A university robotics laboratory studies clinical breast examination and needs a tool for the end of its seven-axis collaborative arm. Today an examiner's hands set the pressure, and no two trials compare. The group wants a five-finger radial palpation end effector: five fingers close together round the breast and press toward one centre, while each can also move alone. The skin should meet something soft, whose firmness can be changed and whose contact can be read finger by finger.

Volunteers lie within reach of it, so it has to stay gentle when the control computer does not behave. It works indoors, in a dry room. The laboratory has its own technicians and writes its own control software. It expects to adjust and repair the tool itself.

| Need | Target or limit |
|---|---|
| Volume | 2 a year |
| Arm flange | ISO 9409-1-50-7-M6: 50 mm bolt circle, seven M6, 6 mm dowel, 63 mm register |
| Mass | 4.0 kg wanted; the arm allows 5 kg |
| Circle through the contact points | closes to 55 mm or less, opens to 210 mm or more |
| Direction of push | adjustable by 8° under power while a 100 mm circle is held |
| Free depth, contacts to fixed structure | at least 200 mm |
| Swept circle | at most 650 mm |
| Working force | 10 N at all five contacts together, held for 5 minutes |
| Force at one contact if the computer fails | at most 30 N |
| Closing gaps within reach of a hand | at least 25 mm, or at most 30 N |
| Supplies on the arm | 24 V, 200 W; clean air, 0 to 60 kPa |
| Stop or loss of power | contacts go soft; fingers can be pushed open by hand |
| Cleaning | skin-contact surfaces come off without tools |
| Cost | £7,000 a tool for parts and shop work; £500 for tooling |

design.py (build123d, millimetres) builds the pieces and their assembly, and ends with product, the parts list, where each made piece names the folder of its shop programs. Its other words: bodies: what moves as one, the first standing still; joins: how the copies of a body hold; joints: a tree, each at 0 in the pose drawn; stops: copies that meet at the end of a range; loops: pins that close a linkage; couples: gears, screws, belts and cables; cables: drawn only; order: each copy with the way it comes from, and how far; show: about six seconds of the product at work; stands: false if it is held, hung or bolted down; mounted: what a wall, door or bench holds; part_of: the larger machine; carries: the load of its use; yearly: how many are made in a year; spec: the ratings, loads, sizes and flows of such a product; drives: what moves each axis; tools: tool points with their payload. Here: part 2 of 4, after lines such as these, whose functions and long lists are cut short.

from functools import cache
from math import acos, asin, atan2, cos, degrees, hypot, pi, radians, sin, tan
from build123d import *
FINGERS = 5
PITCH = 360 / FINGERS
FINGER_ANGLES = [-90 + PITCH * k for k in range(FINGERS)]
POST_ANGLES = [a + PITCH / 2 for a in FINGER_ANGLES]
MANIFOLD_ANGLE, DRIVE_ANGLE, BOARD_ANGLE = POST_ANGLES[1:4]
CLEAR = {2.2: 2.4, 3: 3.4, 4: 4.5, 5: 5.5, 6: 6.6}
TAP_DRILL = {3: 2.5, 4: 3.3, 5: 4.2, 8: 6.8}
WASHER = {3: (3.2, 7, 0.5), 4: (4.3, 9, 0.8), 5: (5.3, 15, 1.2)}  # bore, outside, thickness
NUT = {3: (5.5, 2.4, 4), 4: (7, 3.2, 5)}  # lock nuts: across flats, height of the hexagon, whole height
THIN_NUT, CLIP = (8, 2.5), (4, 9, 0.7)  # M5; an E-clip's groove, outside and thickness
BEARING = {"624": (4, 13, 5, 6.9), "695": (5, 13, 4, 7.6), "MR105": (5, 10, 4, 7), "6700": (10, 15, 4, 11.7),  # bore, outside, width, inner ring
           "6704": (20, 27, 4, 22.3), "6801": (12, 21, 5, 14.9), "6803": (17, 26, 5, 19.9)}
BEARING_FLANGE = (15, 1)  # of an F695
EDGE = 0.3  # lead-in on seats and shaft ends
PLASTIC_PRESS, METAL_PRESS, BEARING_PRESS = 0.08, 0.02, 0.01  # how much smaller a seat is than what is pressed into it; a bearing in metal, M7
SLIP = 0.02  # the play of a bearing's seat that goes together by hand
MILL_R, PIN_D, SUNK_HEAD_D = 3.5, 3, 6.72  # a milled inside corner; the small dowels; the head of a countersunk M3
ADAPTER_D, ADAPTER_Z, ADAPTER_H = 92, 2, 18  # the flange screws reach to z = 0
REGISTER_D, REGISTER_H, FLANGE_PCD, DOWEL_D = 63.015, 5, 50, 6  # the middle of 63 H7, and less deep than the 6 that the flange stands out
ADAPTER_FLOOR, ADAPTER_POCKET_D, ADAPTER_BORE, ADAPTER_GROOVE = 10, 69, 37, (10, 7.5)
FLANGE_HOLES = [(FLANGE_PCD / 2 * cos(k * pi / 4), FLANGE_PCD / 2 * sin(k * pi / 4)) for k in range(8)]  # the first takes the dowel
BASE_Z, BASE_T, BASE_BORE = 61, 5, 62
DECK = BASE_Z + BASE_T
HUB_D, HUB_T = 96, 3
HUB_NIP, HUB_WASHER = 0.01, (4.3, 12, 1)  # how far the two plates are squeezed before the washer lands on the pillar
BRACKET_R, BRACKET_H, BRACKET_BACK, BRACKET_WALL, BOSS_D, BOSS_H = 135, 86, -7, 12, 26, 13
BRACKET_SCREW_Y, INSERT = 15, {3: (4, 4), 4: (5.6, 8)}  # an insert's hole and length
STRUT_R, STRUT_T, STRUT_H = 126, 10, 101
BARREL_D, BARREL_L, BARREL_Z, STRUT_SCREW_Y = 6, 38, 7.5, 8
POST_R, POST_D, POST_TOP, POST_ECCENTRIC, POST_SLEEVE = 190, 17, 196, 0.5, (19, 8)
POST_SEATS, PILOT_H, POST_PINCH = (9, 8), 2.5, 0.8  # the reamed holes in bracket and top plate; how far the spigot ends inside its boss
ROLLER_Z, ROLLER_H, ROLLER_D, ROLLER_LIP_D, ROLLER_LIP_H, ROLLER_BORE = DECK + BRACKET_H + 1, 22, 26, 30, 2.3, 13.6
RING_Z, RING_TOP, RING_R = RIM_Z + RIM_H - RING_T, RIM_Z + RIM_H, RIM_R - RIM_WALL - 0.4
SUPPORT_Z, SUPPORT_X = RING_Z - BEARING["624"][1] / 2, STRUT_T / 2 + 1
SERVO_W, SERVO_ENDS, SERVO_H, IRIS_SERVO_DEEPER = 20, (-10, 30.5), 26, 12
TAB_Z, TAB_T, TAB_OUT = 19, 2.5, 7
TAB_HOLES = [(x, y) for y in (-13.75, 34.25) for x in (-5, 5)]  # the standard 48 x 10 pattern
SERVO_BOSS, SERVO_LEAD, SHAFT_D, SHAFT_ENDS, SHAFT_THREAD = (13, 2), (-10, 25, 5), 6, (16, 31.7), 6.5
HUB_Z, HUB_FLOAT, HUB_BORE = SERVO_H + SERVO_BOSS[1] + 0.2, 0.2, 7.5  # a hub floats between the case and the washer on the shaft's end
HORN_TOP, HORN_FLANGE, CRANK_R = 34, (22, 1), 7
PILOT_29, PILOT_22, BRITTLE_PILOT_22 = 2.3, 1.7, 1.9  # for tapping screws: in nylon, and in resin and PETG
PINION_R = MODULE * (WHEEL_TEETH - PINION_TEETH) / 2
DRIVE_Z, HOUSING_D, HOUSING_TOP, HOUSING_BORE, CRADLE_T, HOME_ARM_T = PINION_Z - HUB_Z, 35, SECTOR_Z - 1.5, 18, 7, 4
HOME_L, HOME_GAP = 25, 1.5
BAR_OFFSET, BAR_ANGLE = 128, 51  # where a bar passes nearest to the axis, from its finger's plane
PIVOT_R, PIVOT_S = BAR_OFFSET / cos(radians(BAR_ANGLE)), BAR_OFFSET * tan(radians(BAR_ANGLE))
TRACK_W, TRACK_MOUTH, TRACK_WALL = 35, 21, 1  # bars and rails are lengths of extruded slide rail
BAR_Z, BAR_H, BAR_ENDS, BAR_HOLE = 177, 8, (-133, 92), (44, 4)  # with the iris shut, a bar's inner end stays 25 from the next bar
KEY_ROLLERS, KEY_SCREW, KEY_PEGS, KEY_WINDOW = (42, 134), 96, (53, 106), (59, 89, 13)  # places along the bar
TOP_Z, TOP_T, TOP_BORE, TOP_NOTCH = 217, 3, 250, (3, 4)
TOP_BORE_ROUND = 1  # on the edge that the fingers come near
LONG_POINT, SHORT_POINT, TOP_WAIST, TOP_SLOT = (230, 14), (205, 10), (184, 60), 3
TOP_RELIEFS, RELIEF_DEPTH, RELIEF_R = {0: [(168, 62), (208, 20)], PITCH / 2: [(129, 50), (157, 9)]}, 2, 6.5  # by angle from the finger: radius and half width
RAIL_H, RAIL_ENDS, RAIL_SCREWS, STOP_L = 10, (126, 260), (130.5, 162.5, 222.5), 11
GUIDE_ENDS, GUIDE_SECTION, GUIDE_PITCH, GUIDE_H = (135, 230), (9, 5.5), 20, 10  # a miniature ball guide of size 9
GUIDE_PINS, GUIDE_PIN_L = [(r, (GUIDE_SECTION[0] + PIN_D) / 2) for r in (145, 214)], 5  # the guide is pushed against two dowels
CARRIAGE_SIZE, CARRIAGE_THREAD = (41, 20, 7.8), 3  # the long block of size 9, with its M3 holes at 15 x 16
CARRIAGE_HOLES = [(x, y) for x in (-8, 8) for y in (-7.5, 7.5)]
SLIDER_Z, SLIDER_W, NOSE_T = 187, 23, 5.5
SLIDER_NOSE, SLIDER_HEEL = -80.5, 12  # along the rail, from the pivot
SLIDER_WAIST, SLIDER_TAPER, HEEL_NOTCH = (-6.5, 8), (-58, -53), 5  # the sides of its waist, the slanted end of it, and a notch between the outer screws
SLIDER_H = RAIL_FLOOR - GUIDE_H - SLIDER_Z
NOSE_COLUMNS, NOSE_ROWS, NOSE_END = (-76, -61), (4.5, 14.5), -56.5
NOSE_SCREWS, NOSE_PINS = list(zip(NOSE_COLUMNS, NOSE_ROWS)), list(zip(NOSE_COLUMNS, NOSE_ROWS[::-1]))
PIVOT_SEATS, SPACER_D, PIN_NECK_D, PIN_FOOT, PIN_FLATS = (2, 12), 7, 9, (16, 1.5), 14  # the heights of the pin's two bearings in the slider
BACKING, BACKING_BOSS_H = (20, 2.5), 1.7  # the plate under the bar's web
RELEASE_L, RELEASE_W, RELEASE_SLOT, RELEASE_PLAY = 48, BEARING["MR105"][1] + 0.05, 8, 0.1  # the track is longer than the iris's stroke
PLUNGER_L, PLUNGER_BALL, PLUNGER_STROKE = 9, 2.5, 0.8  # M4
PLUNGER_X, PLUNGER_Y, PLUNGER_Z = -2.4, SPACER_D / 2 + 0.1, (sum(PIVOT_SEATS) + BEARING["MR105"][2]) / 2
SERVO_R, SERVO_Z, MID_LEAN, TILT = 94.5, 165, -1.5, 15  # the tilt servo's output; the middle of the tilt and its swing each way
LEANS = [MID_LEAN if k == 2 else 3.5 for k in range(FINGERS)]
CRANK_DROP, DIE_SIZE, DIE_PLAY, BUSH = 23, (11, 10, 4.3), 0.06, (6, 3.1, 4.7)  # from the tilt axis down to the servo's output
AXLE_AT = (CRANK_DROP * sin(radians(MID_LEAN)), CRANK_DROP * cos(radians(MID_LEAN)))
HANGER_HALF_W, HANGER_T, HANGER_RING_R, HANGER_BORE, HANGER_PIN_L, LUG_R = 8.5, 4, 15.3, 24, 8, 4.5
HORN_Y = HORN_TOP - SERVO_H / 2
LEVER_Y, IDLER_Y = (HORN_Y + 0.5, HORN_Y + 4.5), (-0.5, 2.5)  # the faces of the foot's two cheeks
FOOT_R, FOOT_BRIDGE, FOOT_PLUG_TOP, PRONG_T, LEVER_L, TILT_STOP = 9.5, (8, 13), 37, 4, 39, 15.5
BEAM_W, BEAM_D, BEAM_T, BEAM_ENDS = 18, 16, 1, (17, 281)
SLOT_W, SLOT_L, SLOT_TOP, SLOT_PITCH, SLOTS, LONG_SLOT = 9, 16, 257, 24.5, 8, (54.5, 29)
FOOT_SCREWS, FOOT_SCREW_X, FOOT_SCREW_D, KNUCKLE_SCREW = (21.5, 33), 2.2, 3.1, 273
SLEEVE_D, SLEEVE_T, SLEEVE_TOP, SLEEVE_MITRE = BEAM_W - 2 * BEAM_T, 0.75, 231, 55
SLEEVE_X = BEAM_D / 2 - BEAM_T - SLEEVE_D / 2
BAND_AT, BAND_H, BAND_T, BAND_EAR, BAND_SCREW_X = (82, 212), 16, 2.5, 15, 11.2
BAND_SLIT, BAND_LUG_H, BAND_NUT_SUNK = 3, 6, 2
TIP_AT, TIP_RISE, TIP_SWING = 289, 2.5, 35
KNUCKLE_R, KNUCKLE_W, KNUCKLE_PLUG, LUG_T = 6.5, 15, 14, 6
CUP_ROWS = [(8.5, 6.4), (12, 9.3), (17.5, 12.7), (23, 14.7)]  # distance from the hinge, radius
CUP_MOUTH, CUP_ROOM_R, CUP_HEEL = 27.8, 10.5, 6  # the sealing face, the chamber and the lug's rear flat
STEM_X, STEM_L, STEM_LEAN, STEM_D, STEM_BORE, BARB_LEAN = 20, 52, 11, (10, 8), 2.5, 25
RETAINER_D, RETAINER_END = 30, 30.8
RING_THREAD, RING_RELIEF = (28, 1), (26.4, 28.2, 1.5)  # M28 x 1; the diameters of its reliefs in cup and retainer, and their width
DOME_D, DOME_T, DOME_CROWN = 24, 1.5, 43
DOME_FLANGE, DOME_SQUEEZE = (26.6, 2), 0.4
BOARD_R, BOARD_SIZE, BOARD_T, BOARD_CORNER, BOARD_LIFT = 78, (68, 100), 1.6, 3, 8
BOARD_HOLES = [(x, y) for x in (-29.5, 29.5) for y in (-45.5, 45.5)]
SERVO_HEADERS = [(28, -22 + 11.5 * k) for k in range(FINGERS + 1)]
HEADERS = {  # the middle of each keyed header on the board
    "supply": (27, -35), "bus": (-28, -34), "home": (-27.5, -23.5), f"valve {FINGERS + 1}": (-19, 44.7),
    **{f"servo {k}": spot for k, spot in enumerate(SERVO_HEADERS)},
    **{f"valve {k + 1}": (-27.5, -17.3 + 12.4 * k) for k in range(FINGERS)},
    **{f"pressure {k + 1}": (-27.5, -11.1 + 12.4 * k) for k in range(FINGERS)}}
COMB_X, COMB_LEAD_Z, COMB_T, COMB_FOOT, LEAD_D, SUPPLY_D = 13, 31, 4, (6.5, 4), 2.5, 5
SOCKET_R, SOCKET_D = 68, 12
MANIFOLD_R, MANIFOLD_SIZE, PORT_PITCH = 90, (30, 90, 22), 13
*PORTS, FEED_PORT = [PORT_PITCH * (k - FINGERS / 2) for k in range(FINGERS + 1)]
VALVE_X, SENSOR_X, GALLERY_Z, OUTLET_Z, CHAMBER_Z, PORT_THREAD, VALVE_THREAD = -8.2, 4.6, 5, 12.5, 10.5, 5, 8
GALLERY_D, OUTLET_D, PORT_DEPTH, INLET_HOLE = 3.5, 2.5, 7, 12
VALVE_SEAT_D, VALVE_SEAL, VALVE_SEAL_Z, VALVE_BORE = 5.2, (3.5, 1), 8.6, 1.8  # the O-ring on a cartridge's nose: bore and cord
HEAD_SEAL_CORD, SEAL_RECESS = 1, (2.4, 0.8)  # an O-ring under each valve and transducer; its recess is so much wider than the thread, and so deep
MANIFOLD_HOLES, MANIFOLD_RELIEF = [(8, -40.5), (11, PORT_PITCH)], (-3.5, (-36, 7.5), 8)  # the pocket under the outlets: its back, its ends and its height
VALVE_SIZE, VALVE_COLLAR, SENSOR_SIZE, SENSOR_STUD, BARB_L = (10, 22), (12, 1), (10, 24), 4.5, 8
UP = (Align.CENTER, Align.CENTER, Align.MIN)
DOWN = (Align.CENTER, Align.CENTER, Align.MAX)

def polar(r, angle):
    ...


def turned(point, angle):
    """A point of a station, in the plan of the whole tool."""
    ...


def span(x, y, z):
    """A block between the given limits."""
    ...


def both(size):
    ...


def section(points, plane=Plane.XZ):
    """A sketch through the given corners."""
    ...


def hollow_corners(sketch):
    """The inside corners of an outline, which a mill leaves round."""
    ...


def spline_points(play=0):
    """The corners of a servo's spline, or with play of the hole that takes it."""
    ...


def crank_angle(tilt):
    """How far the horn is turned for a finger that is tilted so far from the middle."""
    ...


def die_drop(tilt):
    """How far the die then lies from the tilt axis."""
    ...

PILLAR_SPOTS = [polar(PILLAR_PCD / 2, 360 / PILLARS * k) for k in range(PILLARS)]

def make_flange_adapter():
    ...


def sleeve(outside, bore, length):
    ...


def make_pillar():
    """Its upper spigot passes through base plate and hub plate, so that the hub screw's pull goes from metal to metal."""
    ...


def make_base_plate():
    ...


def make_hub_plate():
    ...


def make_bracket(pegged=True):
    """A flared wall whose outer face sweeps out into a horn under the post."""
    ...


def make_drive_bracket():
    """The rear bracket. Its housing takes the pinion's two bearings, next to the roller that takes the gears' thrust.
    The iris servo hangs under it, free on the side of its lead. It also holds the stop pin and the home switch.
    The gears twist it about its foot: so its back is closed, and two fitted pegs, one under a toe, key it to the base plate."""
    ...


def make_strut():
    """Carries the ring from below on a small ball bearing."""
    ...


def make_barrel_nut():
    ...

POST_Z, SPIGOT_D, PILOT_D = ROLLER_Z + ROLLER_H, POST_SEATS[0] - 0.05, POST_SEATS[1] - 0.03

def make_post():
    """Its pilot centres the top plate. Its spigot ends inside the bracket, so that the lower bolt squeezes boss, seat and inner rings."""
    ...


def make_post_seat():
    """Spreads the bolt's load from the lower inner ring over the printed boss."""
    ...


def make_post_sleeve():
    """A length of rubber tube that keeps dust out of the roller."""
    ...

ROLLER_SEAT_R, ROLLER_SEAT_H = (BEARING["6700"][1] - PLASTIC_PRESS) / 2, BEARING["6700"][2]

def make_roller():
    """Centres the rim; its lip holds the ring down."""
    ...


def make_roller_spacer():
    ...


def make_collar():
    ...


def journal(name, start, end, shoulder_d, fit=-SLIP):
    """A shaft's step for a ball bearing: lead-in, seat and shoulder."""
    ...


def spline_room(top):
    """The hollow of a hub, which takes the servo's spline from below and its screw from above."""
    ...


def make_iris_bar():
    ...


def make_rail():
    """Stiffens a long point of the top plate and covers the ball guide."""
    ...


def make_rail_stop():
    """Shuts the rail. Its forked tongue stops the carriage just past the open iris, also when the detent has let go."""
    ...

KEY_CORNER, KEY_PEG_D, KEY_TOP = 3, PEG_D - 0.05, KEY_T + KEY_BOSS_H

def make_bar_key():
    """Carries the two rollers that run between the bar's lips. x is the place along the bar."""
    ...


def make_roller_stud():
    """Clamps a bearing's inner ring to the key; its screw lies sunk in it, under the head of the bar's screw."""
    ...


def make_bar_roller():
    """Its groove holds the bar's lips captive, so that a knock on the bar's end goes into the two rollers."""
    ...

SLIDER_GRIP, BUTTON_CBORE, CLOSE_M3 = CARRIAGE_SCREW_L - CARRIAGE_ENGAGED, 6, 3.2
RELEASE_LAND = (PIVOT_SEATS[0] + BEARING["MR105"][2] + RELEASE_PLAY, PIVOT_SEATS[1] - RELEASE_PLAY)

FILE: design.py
def make_slider():
    """Hangs under the carriage. The pin's two bearings lie in its track, above and below a land that holds them in height and carries the plungers.
    The hanger is screwed and dowelled to the side of its nose."""
    side, (narrow, wide), (near, far) = SLIDER_W / 2, SLIDER_TAPER, SLIDER_WAIST
    with BuildPart() as slider:
        with BuildSketch() as plan:
            Polygon((SLIDER_HEEL, side), (-SLIDER_HEEL, side), (far - side - SLIDER_HEEL, far), (NOSE_END + side - far, far), (NOSE_END, side),
                    (SLIDER_NOSE, side), (SLIDER_NOSE, side - NOSE_T), (narrow, side - NOSE_T), (wide, near), (-side - near - SLIDER_HEEL, near),
                    (-SLIDER_HEEL, -side), (SLIDER_HEEL, -side), align=None)
            fillet(hollow_corners(plan), MILL_R)
            with Locations((SLIDER_HEEL, 0)):
                SlotOverall(2 * HEEL_NOTCH, RELEASE_SLOT, mode=Mode.SUBTRACT)
        extrude(amount=SLIDER_H)
        for width, z0, z1 in ((RELEASE_W, 0, RELEASE_LAND[0]), (RELEASE_SLOT, *RELEASE_LAND), (RELEASE_W, RELEASE_LAND[1], SLIDER_H)):
            with BuildSketch(Plane.XY.offset(z0)), Locations((-RELEASE_L / 2, 0)):
                SlotCenterToCenter(RELEASE_L, width)
            extrude(amount=z1 - z0, mode=Mode.SUBTRACT)
        chamfer([edge for end in (0, -1) for edge in slider.faces().sort_by(Axis.Z)[end].inner_wires()[0].edges()], EDGE)
        with Locations(Plane((0, 0, 0), x_dir=(1, 0, 0), z_dir=(0, 0, -1))), Locations(*CARRIAGE_HOLES):
            CounterBoreHole(CLOSE_M3 / 2, BUTTON_CBORE / 2, SLIDER_H - SLIDER_GRIP)
        with BuildSketch(Plane.XZ), Locations((PLUNGER_X, PLUNGER_Z)):
            Circle(4 / 2)
        extrude(amount=side, both=True, mode=Mode.SUBTRACT)
        with BuildSketch(Plane.XZ.offset(-side)):
            with Locations(*NOSE_SCREWS):
                Circle(3 / 2)
            with Locations(*NOSE_PINS):
                Circle(PIN_D / 2 + 0.01)
        extrude(amount=NOSE_T + 2, mode=Mode.SUBTRACT)
    return slider.part


PIN_R, PIN_SHOULDER = (BEARING["MR105"][0] - 0.01) / 2, SLIDER_Z + PIVOT_SEATS[0] - BAR_Z - BAR_H
PIN_L, PIN_RECESS = PIN_SHOULDER + PIVOT_SEATS[1] - PIVOT_SEATS[0] + BEARING["MR105"][2] - 0.2, BACKING_BOSS_H - TRACK_WALL + 0.2
PIN_PROFILE = [(PIN_R - EDGE, PIN_L), (PIN_R, PIN_L - EDGE), (PIN_R, PIN_SHOULDER), (SPACER_D / 2, PIN_SHOULDER), (SPACER_D / 2, PIN_SHOULDER - EDGE),
               (PIN_NECK_D / 2, PIN_SHOULDER - EDGE), (PIN_NECK_D / 2, PIN_FOOT[1]), (PIN_FOOT[0] / 2, PIN_FOOT[1]), (PIN_FOOT[0] / 2, 0)]


def make_pivot_pin():
    """Tapped through: one screw holds its bearings, the other clamps the bar's web between its foot and the backing plate. A thin spanner takes its flats."""
    with BuildPart() as pin:
        revolve(section([(0, PIN_L), *PIN_PROFILE, (0, 0)]), Axis.Z)
        with Locations(*[(0, y) for y in both(PIN_FLATS + 2)]):
            Box(PIN_FOOT[0], 2, PIN_FOOT[1], align=UP, mode=Mode.SUBTRACT)
        Cylinder(BEARING["MR105"][0] / 2, PIN_RECESS, align=UP, mode=Mode.SUBTRACT)
        Hole(3 / 2)
    return pin.part


BOSS_R = BEARING["MR105"][0] / 2 - SLIP
BACKING_PROFILE = [(BOSS_R - EDGE, BACKING_BOSS_H), (BOSS_R, BACKING_BOSS_H - EDGE), (BOSS_R, 0), (BACKING[0] / 2, 0), (BACKING[0] / 2, -BACKING[1])]


def make_backing_plate():
    """Spreads the pin's load over the bar's web; its boss passes through the web and centres the pin."""
    with BuildPart() as plate:
        revolve(section([(0, BACKING_BOSS_H), *BACKING_PROFILE, (0, -BACKING[1])]), Axis.Z)
        with Locations(Location((0, 0, -BACKING[1]), (180, 0, 0))):
            CounterSinkHole(CLOSE_M3 / 2, SUNK_HEAD_D / 2, counter_sink_angle=90)
    return plate.part


BEARING_SPACER = (SPACER_D, BEARING["MR105"][0] + 0.1, PIVOT_SEATS[1] - PIVOT_SEATS[0] - BEARING["MR105"][2])


def make_bearing_spacer():
    """Hardened, because the plungers' balls bear on it."""
    return sleeve(*BEARING_SPACER)


TOP_SMALL_HOLES = [polar(r, a) for a in FINGER_ANGLES for r in RAIL_SCREWS]
POST_SPOTS, GUIDE_PIN_SPOTS = [polar(POST_R, a) for a in POST_ANGLES], [turned(p, a) for a in FINGER_ANGLES for p in GUIDE_PINS]


def top_reliefs():
    """The pockets of one station, beside the band that carries a rail's twist to the posts."""
    with BuildSketch() as pockets:
        for angle, rows in TOP_RELIEFS.items():
            Polygon(*[turned(p, angle) for p in [(x, -y) for x, y in rows] + rows[::-1]], align=None)
        fillet(pockets.vertices(), RELIEF_R)
    return pockets.sketch


def top_outline():
    long_x, long_y = LONG_POINT
    short_x, short_y = SHORT_POINT
    with BuildSketch() as plan:
        with BuildLine():
            for a in FINGER_ANGLES:
                Line(turned((long_x, -long_y), a), turned(LONG_POINT, a))
                Line(turned((short_x, -short_y), a + PITCH / 2), turned(SHORT_POINT, a + PITCH / 2))
                for side in (1, -1):
                    ThreePointArc(turned((long_x, side * long_y), a), turned((TOP_WAIST[0], side * TOP_WAIST[1]), a), turned((short_x, -side * short_y), a + side * PITCH / 2))
        make_face()
        fillet(plan.vertices(), 4)
        Circle(TOP_BORE / 2, mode=Mode.SUBTRACT)
        with PolarLocations(short_x, FINGERS, POST_ANGLES[0]):  # the notch in each short point
            SlotOverall(2 * TOP_NOTCH[1], TOP_NOTCH[0], mode=Mode.SUBTRACT)
        with Locations(*POST_SPOTS):
            Circle(POST_SEATS[1] / 2, mode=Mode.SUBTRACT)
        with Locations(*GUIDE_PIN_SPOTS):
            Circle((PIN_D - METAL_PRESS) / 2, mode=Mode.SUBTRACT)
        with Locations(*TOP_SMALL_HOLES):
            Circle(CLEAR[4] / 2, mode=Mode.SUBTRACT)
        for inner, outer in zip(RAIL_SCREWS, RAIL_SCREWS[1:]):  # the seam along each long point
            with PolarLocations((inner + outer) / 2, FINGERS, FINGER_ANGLES[0]):
                SlotOverall(outer - inner - 12, TOP_SLOT, mode=Mode.SUBTRACT)
    return plan.sketch


def make_top_plate():
    """A star of five long points over the rails and five short ones over the posts. Its reamed holes set posts and guides about one centre."""
    with BuildPart() as plate:
        extrude(top_outline(), amount=TOP_T)
        fillet([e for e in plate.edges().filter_by(GeomType.CIRCLE).group_by(Axis.Z)[-1] if abs(e.radius - TOP_BORE / 2) < 0.01], TOP_BORE_ROUND)
        with BuildSketch(), PolarLocations(0, FINGERS, FINGER_ANGLES[0]):
            add(top_reliefs())
        extrude(amount=RELIEF_DEPTH, mode=Mode.SUBTRACT)
    return plate.part


# ---------------------------------------------------------------- Finger; the hanger's origin is on the servo's output, the foot's on the tilt axis
ARM_X, ARM_Z = [PIVOT_R + x - SERVO_R for x in (SLIDER_NOSE, NOSE_END)], (SLIDER_Z - SERVO_Z, SLIDER_Z + SLIDER_H - SERVO_Z)
ARM_SCREWS, ARM_PINS = ([(PIVOT_R + x - SERVO_R, ARM_Z[0] + z) for x, z in spots] for spots in (NOSE_SCREWS, NOSE_PINS))
TILT_FACES = (IDLER_Y[1], LEVER_Y[0])  # the inner faces of the two tilt bearings
BARREL_Y, HANGER_TAB_HOLES, TAB_THREAD = (TILT_FACES[0] + 0.1, TILT_FACES[1] - 0.1), [(x, -y) for x, y in TAB_HOLES], 6.25
# The hanger's levels: under the servo's tabs, against the slider, over the servo's case, the back of its plate, and the mouth of the bearing
TAB_Y, ARM_Y, CASE_Y, BACK_Y, RING_Y = TAB_Z + TAB_T - SERVO_H / 2, SLIDER_W / 2, SERVO_H / 2 + 0.3, SLIDER_W / 2 + HANGER_T, HORN_Y - 0.5
CRANK_SEAT_D, CRANK_SEAT_Y = BEARING["6704"][1] - BEARING_PRESS, HORN_Y - HORN_FLANGE[1] - BEARING["6704"][2]


def level(y):
    """The plane at y, with x outward and z up."""
    return Plane.XZ.offset(-y)


def lead_in(x, z, y, d, toward):
    """The chamfer at the mouth of a hole along y, which lies at y and opens that way."""
    return Solid.make_cone(d / 2 + EDGE, d / 2, EDGE, Plane((x, y, z), z_dir=(0, -toward, 0)))


def make_hanger():
    """One plate carries the finger's axle and a bearing round the servo's horn, and hands their moment to the slider. The servo gives torque only."""
    w, (axle_x, axle_z), case = HANGER_HALF_W, AXLE_AT, (-SERVO_ENDS[1] - 0.3, 0.3 - SERVO_ENDS[0])
    bottom, crown, armpit = case[0] - TAB_OUT, axle_z + LUG_R, (ARM_X[0], ARM_Z[0])
    tangent = polar(HANGER_RING_R, degrees(atan2(armpit[1], armpit[0]) - acos(HANGER_RING_R / hypot(*armpit))))
    head = [(axle_x + 3, crown), (axle_x - 3, crown), (-w, case[1] + TAB_OUT)]
    lug = [(-w, case[1]), (w, case[1]), (w, case[1] + TAB_OUT), *head]
    arm = [tangent, armpit, (ARM_X[1], ARM_Z[0]), (ARM_X[1], ARM_Z[1]), (ARM_X[0] - 3, ARM_Z[1]), (15, crown - 1.5), *head]
    clear_x = SERVO_W / 2 + 0.5 + MILL_R
    with BuildSketch() as plate:
        Polygon((-w, bottom), (w, bottom), (w, 0), *arm, align=None)
        Circle(HANGER_RING_R)
        fillet(hollow_corners(plate), MILL_R)
    with BuildSketch() as pad:
        add(plate.sketch)
        with Locations((clear_x, case[1])):
            Rectangle(100, 100, align=(Align.MAX, Align.MAX), mode=Mode.SUBTRACT)
        with Locations((-w, 0)):
            Rectangle(100, 100, align=(Align.MAX, Align.CENTER), mode=Mode.SUBTRACT)
        fillet(hollow_corners(pad), MILL_R)
    with BuildSketch() as ring:
        Polygon(*lug, align=None)
        Circle(HANGER_RING_R)
        fillet(hollow_corners(ring), MILL_R)
    with BuildPart() as hanger:
        for outline, (y0, y1) in ((plate, (CASE_Y, BACK_Y)), (pad, (ARM_Y, CASE_Y)), (ring, (BACK_Y, RING_Y))):
            extrude(level(y1) * outline.sketch, amount=y1 - y0, dir=(0, -1, 0))
        extrude(section(lug, level(ARM_Y)), amount=ARM_Y - TAB_Y, dir=(0, -1, 0))
        add(span((-w, w), (TAB_Y, CASE_Y), (bottom, case[0])))
        with BuildSketch(level(BARREL_Y[1])), Locations(AXLE_AT):
            Circle(BEARING["695"][3] / 2)
        extrude(amount=BARREL_Y[1] - BARREL_Y[0])
        with BuildSketch(level(RING_Y)):
            Circle(CRANK_SEAT_D / 2)
        extrude(amount=RING_Y - CRANK_SEAT_Y, mode=Mode.SUBTRACT)
        holes = ((HANGER_BORE, [(0, 0)]), (BEARING["695"][0], [AXLE_AT]), (CLEAR[3], ARM_SCREWS), (PIN_D - METAL_PRESS, ARM_PINS))
        with BuildSketch(level(HORN_Y + 1)):
            for d, spots in holes:
                with Locations(*spots):
                    Circle(d / 2)
        extrude(amount=HORN_Y + 1, mode=Mode.SUBTRACT)
        with Locations(level(TAB_Y)), Locations(*HANGER_TAB_HOLES):
            CounterBoreHole(TAP_DRILL[3] / 2, 3 / 2, TAB_THREAD, depth=BACK_Y - TAB_Y)
        add([lead_in(0, 0, RING_Y, CRANK_SEAT_D, 1), lead_in(*AXLE_AT, BARREL_Y[1], BEARING["695"][0], 1)], mode=Mode.SUBTRACT)
    return hanger.part


HORN_L = HORN_TOP - HUB_Z
HORN_PROFILE = [*journal("6704", 0, HORN_L - HORN_FLANGE[1], HORN_FLANGE[0]), (HORN_FLANGE[0] / 2, HORN_L)]


def make_tilt_horn():
    """The crank. It slips through its bearing on to the servo's spline, and its flange shuts the bearing in."""
    with BuildPart() as horn:
        revolve(section([(0, 0), *HORN_PROFILE, (0, HORN_L)]), Axis.Z)
        add(spline_room(HORN_L), mode=Mode.SUBTRACT)
        with Locations((0, CRANK_R)):
            Hole(3 / 2)
    return horn.part


PLUG_X, PLUG_Y = (0.1 - BEAM_D / 2, BEAM_D / 2 - BEAM_T - 0.1), both(BEAM_W - 2 * BEAM_T - 0.2)
PRONG_X, PRONG_Y = (2 * FOOT_SCREW_X - PLUG_X[1], PLUG_X[1]), BEAM_W / 2 - BEAM_T - 0.03
LEVER_SLOT_W, LEVER_SLOT = DIE_SIZE[0] + DIE_PLAY, (die_drop(TILT_STOP) - DIE_SIZE[1] / 2, die_drop(0) + DIE_SIZE[1] / 2 + 0.5, 2)  # top, bottom, corner
TILT_SEAT_D, FLANGE_SEAT_D = BEARING["695"][1] - BEARING_PRESS, BEARING_FLANGE[0] + 0.3


def foot_outline():
    (under, over), gap = FOOT_BRIDGE, PRONG_Y - PRONG_T
    with BuildSketch() as outline:
        Polygon((IDLER_Y[0], -FOOT_R), (IDLER_Y[1], -FOOT_R), (IDLER_Y[1], under), (LEVER_Y[0], under), (LEVER_Y[0], -LEVER_L), (LEVER_Y[1], -LEVER_L),
                (LEVER_Y[1], over - 2), (LEVER_Y[1] - 2, over), (PRONG_Y, over), (PRONG_Y, FOOT_PLUG_TOP), (-PRONG_Y, FOOT_PLUG_TOP),
                (-PRONG_Y, BEAM_ENDS[0] - 1), (IDLER_Y[0], under + 1), align=None)
        fillet(hollow_corners(outline), MILL_R)
        with Locations((0, FOOT_PLUG_TOP)):
            SlotOverall(2 * (FOOT_PLUG_TOP - over), 2 * gap, rotation=90, mode=Mode.SUBTRACT)
        chamfer([v for v in outline.vertices().group_by(Axis.Y)[-1] if abs(v.X) > gap + 1], 0.8)
    return Plane.YZ * outline.sketch


def make_finger_foot():
    """A fork on two flanged bearings, which are pressed in from outside, with two prongs in the beam. One cheek runs on down as the slotted
    lever that the crank works. The top of the slot stops the die well short of the crank's dead centre, so that a hand can always turn the finger back."""
    slot_top, slot_bottom, slot_corner = LEVER_SLOT
    with BuildPart() as foot:
        extrude(foot_outline(), amount=FOOT_R, both=True)
        for side in ((-FOOT_R, PRONG_X[0]), (PRONG_X[1], FOOT_R)):
            add(span(side, both(BEAM_W), (BEAM_ENDS[0], FOOT_PLUG_TOP)), mode=Mode.SUBTRACT)
        with BuildSketch(Plane.XZ):
            Circle(TILT_SEAT_D / 2)
            with Locations(*[(FOOT_SCREW_X, z) for z in FOOT_SCREWS]):
                Circle(3 / 2)
            with Locations((0, -(slot_top + slot_bottom) / 2)):
                RectangleRounded(LEVER_SLOT_W, slot_bottom - slot_top, slot_corner)
        extrude(amount=LEVER_Y[1], both=True, mode=Mode.SUBTRACT)
        with BuildSketch(level(LEVER_Y[1])):
            Circle(FLANGE_SEAT_D / 2)
        extrude(amount=BEARING_FLANGE[1], mode=Mode.SUBTRACT)
        add([lead_in(0, 0, LEVER_Y[1] - BEARING_FLANGE[1], TILT_SEAT_D, 1), lead_in(0, 0, IDLER_Y[0], TILT_SEAT_D, -1)], mode=Mode.SUBTRACT)
    return foot.part


AXLE_GRIP = TILT_FACES[1] - TILT_FACES[0] + 2 * BEARING["695"][2] + 0.2
AXLE_HEAD, AXLE_GROOVE_W, AXLE_L = (7, 1.2), 0.8, AXLE_GRIP + 2.5
AXLE_PROFILE = [(PIN_R - EDGE, AXLE_L), (PIN_R, AXLE_L - EDGE), (PIN_R, 0), (AXLE_HEAD[0] / 2, 0)]


def make_tilt_axle():
    with BuildPart() as axle:
        revolve(section([(0, AXLE_L), *AXLE_PROFILE, (AXLE_HEAD[0] / 2, -AXLE_HEAD[1]), (0, -AXLE_HEAD[1])]), Axis.Z)
        with BuildSketch(Plane.XY.offset(AXLE_GRIP)):
            Circle(AXLE_HEAD[0] / 2)
            Circle(CLIP[0] / 2, mode=Mode.SUBTRACT)
        extrude(amount=AXLE_GROOVE_W, mode=Mode.SUBTRACT)
    return axle.part


DIE_BORE, DIE_CORNER = BUSH[0] + 0.05, 1.5


def make_die():
    """Turns on the crank's bush and slides in the lever's slot, which its chamfered end enters first."""
    with BuildPart() as die:
        Box(*DIE_SIZE, align=UP)
        chamfer(die.edges().filter_by(Axis.Z), DIE_CORNER)
        chamfer(die.edges().group_by(Axis.Z)[0], EDGE)
        Hole(DIE_BORE / 2)
    return die.part


def make_crank_bush():
    return sleeve(*BUSH)


BEAM_L = BEAM_ENDS[1] - BEAM_ENDS[0]
BEAM_SLOTS = [(SLOT_TOP - SLOT_PITCH * k - BEAM_ENDS[0], SLOT_L) for k in range(SLOTS)] + [(LONG_SLOT[0] - BEAM_ENDS[0], LONG_SLOT[1])]
BEAM_HOLES = [(FOOT_SCREW_X, z - BEAM_ENDS[0], FOOT_SCREW_D) for z in FOOT_SCREWS] + [(0, KNUCKLE_SCREW - BEAM_ENDS[0], CLEAR[2.2])]


def make_finger_beam():
    """A channel that opens toward the centre."""
    with BuildPart() as beam:
        Box(BEAM_D, BEAM_W, BEAM_L, align=UP)
        add(span((-BEAM_D / 2, BEAM_D / 2 - BEAM_T), both(BEAM_W - 2 * BEAM_T), (0, BEAM_L)), mode=Mode.SUBTRACT)
        with BuildSketch(Plane.YZ):
            for z, length in BEAM_SLOTS:
                with Locations((0, z)):
                    SlotOverall(length, SLOT_W, rotation=90)
        extrude(amount=BEAM_D, mode=Mode.SUBTRACT)
        with BuildSketch(Plane.XZ):
            for x, z, d in BEAM_HOLES:
                with Locations((x, z)):
                    Circle(d / 2)
        extrude(amount=BEAM_W, both=True, mode=Mode.SUBTRACT)
    return beam.part


SLEEVE_L = SLEEVE_TOP - FOOT_PLUG_TOP


def make_line_sleeve():
    """Leads the air line down the beam; the mitre lets it in."""
    with BuildPart() as tube:
        Cylinder(SLEEVE_D / 2, SLEEVE_L + SLEEVE_D, align=UP)
        Hole(SLEEVE_D / 2 - SLEEVE_T)
        split(bisect_by=Plane((0, 0, SLEEVE_L), z_dir=(-sin(radians(SLEEVE_MITRE)), 0, cos(radians(SLEEVE_MITRE)))), keep=Keep.BOTTOM)
    return tube.part


BAND_Y = BEAM_W / 2 + BAND_T


def make_band():
    """A slit collar, drawn shut by a screw across the beam's back: it squeezes the beam's flanges on to the sleeve."""
    front = -BEAM_D / 2 - BAND_T - 0.5
    with BuildPart() as band:
        with BuildSketch(), Locations(((BAND_EAR + front) / 2, 0)):
            RectangleRounded(BAND_EAR - front, 2 * BAND_Y, 1.5)
        extrude(amount=BAND_H / 2, both=True)
        add(span((-BEAM_D / 2, BAND_EAR), both(BEAM_W), both(BAND_H)), mode=Mode.SUBTRACT)
        add(span((BEAM_D / 2, BAND_EAR - 0.6), both(BEAM_W), both(BAND_LUG_H)))
        add(span((BEAM_D / 2, BAND_EAR), both(BAND_SLIT), both(BAND_H)), mode=Mode.SUBTRACT)
        add(span((-BEAM_D / 2, SLEEVE_X - 4), both(SLEEVE_D - 0.6), both(BAND_H)))  # a saddle for the sleeve
        with Locations((SLEEVE_X, 0)):
            Hole(SLEEVE_D / 2)
        with BuildSketch(Plane.XZ), Locations((BAND_SCREW_X, 0)):
            Circle(3.2 / 2)
        extrude(amount=BAND_Y, both=True, mode=Mode.SUBTRACT)
        with BuildSketch(Plane.XZ.offset(BAND_Y)), Locations((BAND_SCREW_X, 0)):
            RegularPolygon(NUT[3][0] / 2 + 0.15, 6, major_radius=False, rotation=30)
        extrude(amount=-BAND_NUT_SUNK, mode=Mode.SUBTRACT)
    return band.part

# ---------------------------------------------------------------- Tip; the origin is on its hinge, and x points at the dome
def make_knuckle():
    seat = BEAM_ENDS[1] - TIP_AT
    with BuildPart() as knuckle:
        add(span(PLUG_X, PLUG_Y, (seat - KNUCKLE_PLUG, seat)))
        chamfer(knuckle.edges().group_by(Axis.Z)[0], 0.5)
        add(span(both(BEAM_D), both(BEAM_W), (seat, -KNUCKLE_R)))
        with BuildSketch(Plane.XZ):
            Circle(KNUCKLE_R)
            Rectangle(2 * KNUCKLE_R, KNUCKLE_R, align=(Align.CENTER, Align.MAX))
        extrude(amount=KNUCKLE_W / 2, both=True)
        add(span(both(BEAM_D), both(LUG_T), (-KNUCKLE_R, KNUCKLE_R)), mode=Mode.SUBTRACT)
        with BuildSketch(Plane.XZ):
            Circle(3.2 / 2)
            with Locations((0, KNUCKLE_SCREW - TIP_AT)):
                Circle(PILOT_22 / 2)
        extrude(amount=BEAM_W, both=True, mode=Mode.SUBTRACT)
    return knuckle.part


STEM_ROOT = Location((STEM_X, 0, 0), (0, 180 + STEM_LEAN, 0))  # z runs down the stem
STEM_END = STEM_ROOT * Location((0, 0, STEM_L), (0, BARB_LEAN, 0))  # z runs along the barb
CUP_RIM = CUP_ROWS[-1][0]
CUP_THREAD_X = CUP_RIM + RING_RELIEF[2]


def make_tip_cup():
    """The air chamber behind the dome, with a thread for the retainer, its hollow stem and a lug whose two flats end the hinge's swing."""
    back, thread_r, relief_r = CUP_ROWS[0][0], RING_THREAD[0] / 2, RING_RELIEF[0] / 2
    heel = 270 - TIP_RISE - TIP_SWING
    with BuildPart() as cup:
        with BuildSketch():
            with BuildLine():
                Spline(*CUP_ROWS)
                Polyline(CUP_ROWS[-1], (CUP_RIM, relief_r), (CUP_THREAD_X, relief_r), (CUP_THREAD_X, thread_r), (CUP_MOUTH - EDGE, thread_r),
                         (CUP_MOUTH, thread_r - EDGE), (CUP_MOUTH, 0), (back, 0), CUP_ROWS[0])
            make_face()
        revolve(axis=Axis.X)
        with BuildSketch(Plane.XZ):
            with BuildLine():
                corner = Vector(polar(KNUCKLE_R, heel)) + Vector(polar(CUP_HEEL, heel - 90))
                Polyline((0, KNUCKLE_R - 2), (back + 2, KNUCKLE_R - 1), (back + 2, -KNUCKLE_R), (0, -KNUCKLE_R))
                RadiusArc((0, -KNUCKLE_R), polar(KNUCKLE_R, heel), KNUCKLE_R)
                Polyline(polar(KNUCKLE_R, heel), corner, (2 - KNUCKLE_R, 2.5), (0, KNUCKLE_R - 2))
            make_face()
        extrude(amount=LUG_T / 2, both=True)
        with Locations(STEM_ROOT):
            Cone(STEM_D[0] / 2, STEM_D[1] / 2, STEM_L + 3, align=UP)
        with Locations(STEM_END):
            Box(14, 14, 8, align=UP, mode=Mode.SUBTRACT)
            Cylinder(3.1 / 2, 4, align=DOWN, mode=Mode.SUBTRACT)
        room = [(CUP_MOUTH, 0), (CUP_MOUTH, CUP_ROOM_R), (STEM_X, CUP_ROOM_R), (12, 4), (12, 0)]
        revolve(section(room, Plane.XY), Axis.X, mode=Mode.SUBTRACT)
        with Locations(STEM_ROOT):
            Cylinder(STEM_BORE / 2, STEM_L - 2, align=UP, mode=Mode.SUBTRACT)
        with BuildSketch(Plane.XZ):
            Circle(3.2 / 2)
        extrude(amount=LUG_T, both=True, mode=Mode.SUBTRACT)
    return cup.part


RETAINER_L, RETAINER_ROOM, RETAINER_LIP_R = RETAINER_END - CUP_RIM, CUP_MOUTH + DOME_FLANGE[1] - DOME_SQUEEZE - CUP_RIM, DOME_D / 2 + 0.1
RETAINER_OUTSIDE = [(RETAINER_D / 2 - EDGE, 0), (RETAINER_D / 2, EDGE), (RETAINER_D / 2, RETAINER_L - 0.8), (RETAINER_D / 2 - 0.8, RETAINER_L)]
RETAINER_THREAD_L = RETAINER_ROOM - RING_RELIEF[2]


def make_retainer():
    """A screw ring, turned home by hand on to the cup's rim: its lip then squeezes the dome's flange by a fifth, all round."""
    with BuildPart() as retainer:
        revolve(section([(0, 0), *RETAINER_OUTSIDE, (0, RETAINER_L)]), Axis.Z)
        Hole(RETAINER_LIP_R)
        Cylinder(RING_THREAD[0] / 2, RETAINER_THREAD_L, align=UP, mode=Mode.SUBTRACT)
        with Locations((0, 0, RETAINER_THREAD_L)):
            Cylinder(RING_RELIEF[1] / 2, RING_RELIEF[2], align=UP, mode=Mode.SUBTRACT)
    return retainer.part


def dome_solid(inset, flange):
    """The dome's skin, or with an inset the air in it; z = 0 lies on the cup's mouth."""
    r, wall_h = DOME_D / 2 - inset, DOME_CROWN - CUP_MOUTH - DOME_D / 2
    foot = [(DOME_FLANGE[0] / 2, 0), (DOME_FLANGE[0] / 2, DOME_FLANGE[1]), (r, DOME_FLANGE[1])] if flange else [(r, 0)]
    with BuildPart() as solid:
        with BuildSketch(Plane.XZ):
            with BuildLine():
                Polyline((0, wall_h + r), (0, 0), *foot, (r, wall_h))
                CenterArc((0, wall_h), r, 0, 90)
            make_face()
        revolve(axis=Axis.Z)
    return solid.part


def make_dome():
    with BuildPart() as dome:
        add(dome_solid(0, True))
        add(dome_solid(DOME_T, False), mode=Mode.SUBTRACT)
    return dome.part


# ---------------------------------------------------------------- Electrics and air
def make_controller_board():
    with BuildPart() as board:
        with BuildSketch():
            RectangleRounded(*BOARD_SIZE, BOARD_CORNER)
            with Locations(*BOARD_HOLES):
                Circle(3.2 / 2, mode=Mode.SUBTRACT)
        extrude(amount=BOARD_T)
    return board.part


COMB_LEGS = [p for p in BOARD_HOLES if p[0] > 0]


def make_lead_comb():
    """A bridge beside the headers, on two of the board's screws. The leads snap into it from above, so that their movement doesn't reach the plugs."""
    (x, y0), (_, y1) = COMB_LEGS
    (foot_w, foot_h), sides = COMB_FOOT, (COMB_X - COMB_T / 2, COMB_X + COMB_T / 2)
    with BuildPart() as comb:
        add(span(sides, (y0, y1), (COMB_LEAD_Z - 6, COMB_LEAD_Z + 3)))
        for y in (y0, y1):
            add(span(sides, (y - foot_w / 2, y + foot_w / 2), (0, COMB_LEAD_Z + 3)))
            add(span((COMB_X, x + foot_w / 2), (y - foot_w / 2, y + foot_w / 2), (0, foot_h)))
        with BuildSketch(Plane.YZ):
            for d, (_, y) in [(SUPPLY_D, HEADERS["supply"])] + [(LEAD_D, spot) for spot in SERVO_HEADERS]:
                with Locations((y, COMB_LEAD_Z)):
                    Circle(d / 2)
                    Rectangle(0.8 * d, 4, align=(Align.CENTER, Align.MIN))
        extrude(amount=x, mode=Mode.SUBTRACT)
        with Locations(*COMB_LEGS):
            Hole(CLEAR[3] / 2)
    return comb.part


def make_manifold():
    """The inlet, from below, reaches the relief valve and the feed valve, which joins the gallery to it or to the open air. The gallery feeds five
    valves; behind each lie a transducer and the outlet to a tip. Each cartridge's nose seals in a reamed seat between gallery and chamber,
    and valves and transducers are screwed down on the faced top, each over an O-ring in a recess."""
    (wide, long, high), (relief_x, relief_ends, relief_h) = MANIFOLD_SIZE, MANIFOLD_RELIEF
    with BuildPart() as block:
        Box(wide, long, high, align=UP)
        with Locations(*[Plane((VALVE_X, end * long / 2, GALLERY_Z), z_dir=(0, end, 0)) for end in (-1, 1)]):
            Hole(GALLERY_D / 2, long / 2)
            CounterBoreHole(TAP_DRILL[5] / 2, 5 / 2, PORT_THREAD, depth=PORT_DEPTH)
        for y in (*PORTS, FEED_PORT):
            with Locations((VALVE_X, y, high)):
                CounterBoreHole(VALVE_SEAT_D / 2, (8 + SEAL_RECESS[0]) / 2, SEAL_RECESS[1], depth=high - GALLERY_Z)
                CounterBoreHole(TAP_DRILL[8] / 2, 8 / 2, VALVE_THREAD, depth=high - CHAMBER_Z)
            with Locations((VALVE_X, y, CHAMBER_Z)):
                Cone(VALVE_SEAT_D / 2, TAP_DRILL[8] / 2, 0.5, align=DOWN, mode=Mode.SUBTRACT)
            with Locations(Plane((wide / 2, y, OUTLET_Z), z_dir=(1, 0, 0))):
                Hole(OUTLET_D / 2, wide / 2 - VALVE_X)
                CounterBoreHole(TAP_DRILL[5] / 2, 5 / 2, PORT_THREAD, depth=PORT_DEPTH)
        with Locations(*[(SENSOR_X, y, high) for y in PORTS]):
            CounterBoreHole(OUTLET_D / 2, (5 + SEAL_RECESS[0]) / 2, SEAL_RECESS[1], depth=high - OUTLET_Z)
            CounterBoreHole(TAP_DRILL[5] / 2, 5 / 2, PORT_THREAD + SEAL_RECESS[1], depth=PORT_DEPTH + SEAL_RECESS[1])
        with Locations(Plane((SENSOR_X, FEED_PORT, 0), z_dir=(0, 0, -1))):
            Hole(OUTLET_D / 2, OUTLET_Z)
            CounterBoreHole(TAP_DRILL[5] / 2, 5 / 2, PORT_THREAD, depth=PORT_DEPTH)
        with Locations(*MANIFOLD_HOLES):
            Hole(CLEAR[3] / 2)
        with BuildSketch(), Locations((relief_x, relief_ends[0])):
            RectangleRounded(wide, relief_ends[1] - relief_ends[0], RELIEF_R, align=(Align.MIN, Align.MIN))
        extrude(amount=relief_h, mode=Mode.SUBTRACT)
    return block.part


# ---------------------------------------------------------------- Bought parts
def make_servo_case(deeper=0):
    near, far = SERVO_ENDS
    with BuildPart() as case:
        add(span(both(SERVO_W), SERVO_ENDS, (-deeper, SERVO_H)))
        fillet(case.edges().filter_by(Axis.Z), 1.5)
        add(span(both(SERVO_W - 1), (near - TAB_OUT, far + TAB_OUT), (TAB_Z, TAB_Z + TAB_T)))
        with Locations(*TAB_HOLES):
            Hole(3.2 / 2)
        with Locations((0, 0, SERVO_H)):
            Cylinder(SERVO_BOSS[0] / 2, SERVO_BOSS[1], align=UP)
        with Locations((0, 0, SHAFT_ENDS[0] - 0.1)):
            Cylinder(SHAFT_D / 2 + 0.03, SERVO_H, align=UP, mode=Mode.SUBTRACT)
    return case.part


def make_servo_shaft():
    (bottom, top), neck = SHAFT_ENDS, SERVO_H + SERVO_BOSS[1]
    with BuildPart() as shaft:
        add(make_ring(0, SHAFT_D, neck - bottom, bottom))
        extrude(section(spline_points(), Plane.XY.offset(neck)), amount=top - neck)
        with Locations((0, 0, top)):
            Hole(3 / 2, SHAFT_THREAD)
    return shaft.part


def make_plunger():
    """z = 0 is its face, from which the ball stands out by its stroke."""
    with BuildPart() as plunger:
        Cylinder(4 / 2, PLUNGER_L, align=DOWN)
        with Locations((0, 0, PLUNGER_STROKE - PLUNGER_BALL / 2)):
            Sphere(PLUNGER_BALL / 2)
        with Locations((0, 0, -PLUNGER_L)):
            Box(4, 0.6, 0.8, align=UP, mode=Mode.SUBTRACT)
    return plunger.part


@cache
def make_screw(d, length, head="cap"):
    head_d, head_h = {"cap": {3: (5.5, 3), 4: (7, 4), 5: (8.5, 5), 6: (10, 6)}, "button": {3: (5.7, 1.65), 4: (7.6, 2.2)}, "pan": {2.2: (4.2, 1.8), 2.9: (5.5, 2.4)}}[head][d]
    with BuildPart() as screw:
        Cylinder(head_d / 2, head_h, align=UP)
        top = screw.edges().group_by(Axis.Z)[-1]
        chamfer(top, d / 12) if head == "cap" else fillet(top, head_h * 0.7)
        Cylinder(d / 2, length, align=DOWN)
        with BuildSketch(Plane.XY.offset(head_h)):
            RegularPolygon(d * (0.4 if head == "cap" else 0.3), 6, major_radius=False)
        extrude(amount=-head_h * 0.55, mode=Mode.SUBTRACT)
    return screw.part


@cache
def make_sunk_screw(length):
    with BuildPart() as screw:
        Cone(3 / 2, SUNK_HEAD_D / 2, (SUNK_HEAD_D - 3) / 2, align=DOWN)
        Cylinder(3 / 2, length, align=DOWN)
        with BuildSketch():
            RegularPolygon(1, 6, major_radius=False)
        extrude(amount=-1.1, mode=Mode.SUBTRACT)
    return screw.part


def make_hexagon_bolt():
    return fitting([(5, -12, 0)], 0, (8, 0, 3.5))


def make_o_ring(bore, cord):
    with BuildPart() as ring:
        Torus((bore + cord) / 2, cord / 2)
    return ring.part


@cache
def make_lock_nut(d):
    flats, hexagon, height = NUT[d]
    return fitting([(flats - 0.4, 0, height)], d, (flats, 0, hexagon))


def make_thin_nut():
    return fitting([], 5, (THIN_NUT[0], 0, THIN_NUT[1]))


@cache
def make_ring(bore, outside, height, z=0):
    """Washers, inserts, spacers and bearing rings."""
    with BuildPart() as ring:
        with Locations((0, 0, z)):
            Cylinder(outside / 2, height, align=UP)
        if bore:
            Hole(bore / 2)
    return ring.part


def make_bearing(name, flanged=False):
    """Inner ring and outer ring, which stand on z = 0; a flange lies at the top."""
    bore, outside, width, inner = BEARING[name]
    rows = [(outside, 0, width), (BEARING_FLANGE[0], width - BEARING_FLANGE[1], width)]
    return make_ring(bore, inner, width), fitting(rows[:1 + flanged], inner + 0.5)


def make_clip():
    with BuildPart() as clip:
        add(make_ring(*CLIP))
        add(span((0, CLIP[1]), both(CLIP[0] - 0.6), (0, CLIP[2])), mode=Mode.SUBTRACT)
    return clip.part


GUIDE_HOLES = [RAIL_SCREWS[1] + GUIDE_PITCH * k for k in range(-1, 4)]


def guide_profile(ends, play):
    """The ball guide's rail with its two raceways, hanging from z = 0."""
    wide, high = GUIDE_SECTION
    with BuildPart() as rail:
        add(span(ends, both(wide + 2 * play), (-high - play, 0)))
        with Locations(*[(sum(ends) / 2, y, 1.7 - high) for y in both(wide + 2 * play)]):
            Box(ends[1] - ends[0], 1.2, 1.4 - 2 * play, mode=Mode.SUBTRACT)
    return rail.part


def make_guide_rail():
    with BuildPart() as rail:
        add(guide_profile(GUIDE_ENDS, 0))
        with Locations(*[(x, 0) for x in GUIDE_HOLES]):
            Hole(4 / 2)
    return rail.part


def make_carriage():
    with BuildPart() as carriage:
        with Locations((0, 0, -GUIDE_H)):
            Box(*CARRIAGE_SIZE, align=UP)
        add(guide_profile(both(CARRIAGE_SIZE[0]), 0.03), mode=Mode.SUBTRACT)
        with Locations(*[(x, y, -GUIDE_H) for x, y in CARRIAGE_HOLES]):
            Cylinder(3 / 2, CARRIAGE_THREAD, align=UP, mode=Mode.SUBTRACT)
    return carriage.part


def fitting(steps, bore=0, hexagon=None):
    """A round bought part from rows of diameter, bottom and top; hexagon: across flats, bottom and top."""
    with BuildPart() as part:
        for d, z0, z1 in steps:
            with Locations((0, 0, z0)):
                Cylinder(d / 2, z1 - z0, align=UP)
        if hexagon:
            with BuildSketch(Plane.XY.offset(hexagon[1])):
                RegularPolygon(hexagon[0] / 2, 6, major_radius=False)
            extrude(amount=hexagon[2] - hexagon[1])
        if bore:
            Hole(bore / 2)
    return part.part


def make_tip_barb():
    return fitting([(3, -3, 0), (2.6, 0, BARB_L)], 1.5, (6, 0, 3))


def make_outlet_barb():
    return fitting([(5, -3.5, 0), (2.6, 0, BARB_L)], 1.5, (7, 0, 3))


def make_air_inlet():
    return fitting([(5, -3.5, 0), (7, 0, 14), (7.6, 14, 16)], 2.5, (7, 0, 4))


def make_gallery_plug():
    return fitting([(5, -3.5, 0)], 0, (7, 0, 3))


def make_valve(exhaust=False):
    """A cartridge with one port in its nose and one in its side, drawn with the way between them open. The feed valve also has an exhaust on top."""
    seal, port, (d, h), nose_d = VALVE_SEAL_Z - MANIFOLD_SIZE[2], OUTLET_Z - MANIFOLD_SIZE[2], VALVE_SIZE, VALVE_SEAT_D - 0.1
    groove = (seal - 0.7 * VALVE_SEAL[1], seal + 0.7 * VALVE_SEAL[1])
    tip = groove[0] - 0.7
    rows = [(VALVE_SEAL[0] + 0.05, tip, 0), (nose_d, tip, groove[0]), (nose_d, groove[1], 0), (8, 2 - VALVE_THREAD, 0), (VALVE_COLLAR[0], 0, VALVE_COLLAR[1]), (d, 0, h)]
    with BuildPart() as valve:
        add(fitting(rows + [(4, h, h + 4)] * exhaust, 0, (d, 0, VALVE_COLLAR[1] + 3)))
        with Locations((0, 0, port)):
            Cylinder(VALVE_BORE / 2, port - tip, align=DOWN, mode=Mode.SUBTRACT)
            Cylinder(VALVE_BORE / 2 + 0.1, d, rotation=(0, 90, 0), mode=Mode.SUBTRACT)
        if exhaust:
            with Locations((0, 0, h + 4)):
                Hole(VALVE_BORE / 2, 4)
    return valve.part


def make_relief_valve():
    return fitting([(5, -3.5, 0), (7, 0, 15), (4, 15, 17)], 0, (7, 0, 4))


def make_transducer():
    return fitting([(5, -SENSOR_STUD, 0), (SENSOR_SIZE[0], 4, SENSOR_SIZE[1])], 0, (10, 0, 4))


def make_home_switch():
    return fitting([(5, -HOME_L, 0)])


def make_socket():
    return fitting([(14, -1.5, 0), (SOCKET_D, 0, 11), (9, 11, 19)])


def make_socket_nut():
    return fitting([], SOCKET_D, (14, 0, 2.5))


# ---------------------------------------------------------------- Places
FLIP = Rot(180, 0, 0)
FACE_X, FACE_Y, FACE_MINUS_Y = Rot(0, 90, 0), Rot(-90, 0, 0), Rot(90, 0, 0)  # turn a piece's z that way
STATIONS = [Rot(0, 0, a) for a in FINGER_ANGLES]
BRACKETS = [Rot(0, 0, a) * Pos(BRACKET_R, 0, DECK) for a in POST_ANGLES]
STRUTS = [s * Pos(STRUT_R, 0, DECK) for s in STATIONS]
SUPPORTS = [s * Pos(STRUT_R + SUPPORT_X, 0, SUPPORT_Z) * FACE_X * Rot(0, 0, 90) for s in STATIONS]
BOLTS = [Rot(0, 0, a) * Pos(POST_R, 0, 0) for a in POST_ANGLES]
POSTS = [BOLTS[0] * Pos(0, -POST_ECCENTRIC, 0), *BOLTS[1:]]
DRIVE = Rot(0, 0, DRIVE_ANGLE) * Pos(PINION_R, 0, 0)
BOARD = Rot(0, 0, BOARD_ANGLE) * Pos(BOARD_R, 0, DECK + BOARD_LIFT)
MANIFOLD = Rot(0, 0, MANIFOLD_ANGLE) * Pos(MANIFOLD_R, 0, DECK) * Rot(0, 0, 180)  # its outlets face the centre
SOCKET = Rot(0, 0, DRIVE_ANGLE) * Pos(SOCKET_R, 0, BASE_Z)
TRACKS = [s * Rot(0, 0, BAR_ANGLE) * Pos(BAR_OFFSET, 0, 0) * Rot(0, 0, -90) for s in STATIONS]  # x runs outward along the bar
BAR_ROLLERS = [t * Pos(s, 0, RING_TOP + KEY_TOP) for t in TRACKS for s in KEY_ROLLERS]
PIVOTS = [s * Pos(PIVOT_R, 0, 0) for s in STATIONS]
HANGERS = [s * Pos(SERVO_R, 0, SERVO_Z) for s in STATIONS]
ROOTS = [h * Pos(AXLE_AT[0], 0, AXLE_AT[1]) for h in HANGERS]
SERVOS = [h * Pos(0, -SERVO_H / 2, 0) * FACE_Y for h in HANGERS]
HORNS = [s * Rot(0, 0, MID_LEAN + crank_angle(lean - MID_LEAN)) for s, lean in zip(SERVOS, LEANS)]
CRANKS = [h * Pos(0, CRANK_R, HORN_TOP) for h in HORNS]
BEAMS = [r * Rot(0, lean, 0) for r, lean in zip(ROOTS, LEANS)]
DIES = [b * Pos(0, HORN_Y + 0.2, -die_drop(lean - MID_LEAN)) * FACE_Y for b, lean in zip(BEAMS, LEANS)]
TILT_BEARINGS = [r * Pos(0, y, 0) * facing for r in ROOTS for y, facing in zip(TILT_FACES, (FACE_MINUS_Y, FACE_Y))]
AXLES = [r * Pos(0, TILT_FACES[1] + BEARING["695"][2], 0) * FACE_MINUS_Y for r in ROOTS]
BANDS = [b * Pos(0, 0, z) for b in BEAMS for z in BAND_AT]
KNUCKLES = [b * Pos(0, 0, TIP_AT) for b in BEAMS]
TIPS = [k * Rot(0, TIP_RISE, 0) * Rot(0, 0, 180) for k in KNUCKLES]
*OUTLETS, RELIEF = [MANIFOLD * Pos(MANIFOLD_SIZE[0] / 2, y, OUTLET_Z) * FACE_X for y in (*PORTS, FEED_PORT)]
PLUGS = [MANIFOLD * Pos(VALVE_X, y, GALLERY_Z) * facing for y, facing in zip(both(MANIFOLD_SIZE[1]), (FACE_MINUS_Y, FACE_Y))]
INLET = MANIFOLD * Pos(SENSOR_X, FEED_PORT, 0) * FLIP  # it reaches down through the base plate
TOP = TOP_Z + TOP_T
BOSS_Z, DRIVE_POST = DECK + BRACKET_H - BOSS_H, POST_ANGLES.index(DRIVE_ANGLE)
BRACKET_FEET = [b * Pos(0, y, 0) for b in BRACKETS for y in both(2 * BRACKET_SCREW_Y)]
STRUT_FEET = [s * Pos(0, y, -BASE_T) * FLIP for s in STRUTS for y in both(2 * STRUT_SCREW_Y)]

if __name__ == "__main__":
    pillar, bracket, strut, barrel_nut, post, roller, collar = make_pillar(), make_bracket(), make_strut(), make_barrel_nut(), make_post(), make_roller(), make_collar()
    bar, key, rail, rail_stop, slider, pin = make_iris_bar(), make_bar_key(), make_rail(), make_rail_stop(), make_slider(), make_pivot_pin()
    roller_spacer, bearing_spacer, hanger, foot, beam = make_roller_spacer(), make_bearing_spacer(), make_hanger(), make_finger_foot(), make_finger_beam()
    axle, clip, die, bush, guide_rail, carriage = make_tilt_axle(), make_clip(), make_die(), make_crank_bush(), make_guide_rail(), make_carriage()
    line_sleeve, band, knuckle, cup, retainer, dome = make_line_sleeve(), make_band(), make_knuckle(), make_tip_cup(), make_retainer(), make_dome()
    servo, horn, tip_barb, outlet_barb, valve, transducer = make_servo_case(), make_tilt_horn(), make_tip_barb(), make_outlet_barb(), make_valve(), make_transducer()
    post_seat, post_sleeve, stud, bar_roller, bolt = make_post_seat(), make_post_sleeve(), make_roller_stud(), make_bar_roller(), make_hexagon_bolt()
    gallery_plug, valve_seal, head_seal, sensor_seal = make_gallery_plug(), make_o_ring(*VALVE_SEAL), make_o_ring(8, HEAD_SEAL_CORD), make_o_ring(5, HEAD_SEAL_CORD)
    shaft, plunger, backing_plate = make_servo_shaft(), make_plunger(), make_backing_plate()
    horn_inner, horn_outer = make_bearing("6704")
    pinion_inner, pinion_outer = make_bearing("6803")
    tail_inner, tail_outer = make_bearing("6801")
    horn_seats = [h * Pos(0, CRANK_SEAT_Y, 0) * FACE_Y for h in HANGERS]
    shaft_ends = [h * Pos(0, 0, SHAFT_ENDS[1]) for h in (*HORNS, DRIVE * Pos(0, 0, DRIVE_Z))]
    seal_z = MANIFOLD_SIZE[2] - SEAL_RECESS[1] / 2
    roller_inner, roller_outer = make_bearing("6700")
    support_inner, support_outer = make_bearing("624")
    pivot_inner, pivot_outer = make_bearing("MR105")
    tilt_inner, tilt_outer = make_bearing("695", flanged=True)
    washer, thick = {d: make_ring(*WASHER[d]) for d in WASHER}, {d: WASHER[d][2] for d in WASHER}
    roller_seats, pivot_seats = (ROLLER_Z, POST_Z - ROLLER_SEAT_H), [SLIDER_Z + z for z in PIVOT_SEATS]
    pin_tops = [p * Pos(0, 0, pivot_seats[1] + BEARING["MR105"][2]) for p in PIVOTS]
    under_webs = [p * Pos(0, 0, BAR_Z + BAR_H - TRACK_WALL) for p in PIVOTS]
    hinge_sides = [[k * facing * Pos(0, 0, KNUCKLE_W / 2) for k in KNUCKLES] for facing in (FACE_MINUS_Y, FACE_Y)]
    assembly = Compound(children=[
        Pos(0, 0, ADAPTER_Z) * make_flange_adapter(),  # Flange adapter-1
        Pos(*FLANGE_HOLES[0], ADAPTER_Z + ADAPTER_FLOOR - 10) * make_ring(0, DOWEL_D, 10),  # Flange dowel-1
        *[Pos(*p, ADAPTER_Z + ADAPTER_FLOOR) * make_screw(6, 12) for p in FLANGE_HOLES[1:]],  # Flange screw
        *[Pos(*p, ADAPTER_Z + ADAPTER_H) * pillar for p in PILLAR_SPOTS],  # Pillar
        Pos(0, 0, BASE_Z) * make_base_plate(),  # Base plate-1
        Pos(0, 0, DECK) * make_hub_plate(),  # Hub plate-1
        *[Pos(*p, DECK + HUB_T) * make_ring(*HUB_WASHER) for p in PILLAR_SPOTS],  # Hub washer
        *[Pos(*p, DECK + HUB_T + HUB_WASHER[2]) * make_screw(4, 60) for p in PILLAR_SPOTS],  # Hub screw
        *[b * bracket for k, b in enumerate(BRACKETS) if k != DRIVE_POST],  # Bracket
        BRACKETS[DRIVE_POST] * make_drive_bracket(),  # Drive bracket-1
        *[f * FLIP * make_ring(4, *INSERT[4], -INSERT[4][1]) for f in BRACKET_FEET],  # Bracket insert
        *[f * Pos(0, 0, -BASE_T) * FLIP * washer[4] for f in BRACKET_FEET],  # Bracket washer
        *[f * Pos(0, 0, -BASE_T - thick[4]) * FLIP * make_screw(4, 12, "button") for f in BRACKET_FEET],  # Bracket screw
        *[s * strut for s in STRUTS],  # Strut
        *[s * Pos(0, 0, BARREL_Z) * FACE_Y * barrel_nut for s in STRUTS],  # Barrel nut
        *[f * washer[3] for f in STRUT_FEET],  # Strut washer
        *[f * Pos(0, 0, thick[3]) * make_screw(3, 16) for f in STRUT_FEET],  # Strut screw
        *[s * support_inner for s in SUPPORTS],  # Support inner ring
        *[s * support_outer for s in SUPPORTS],  # Support outer ring
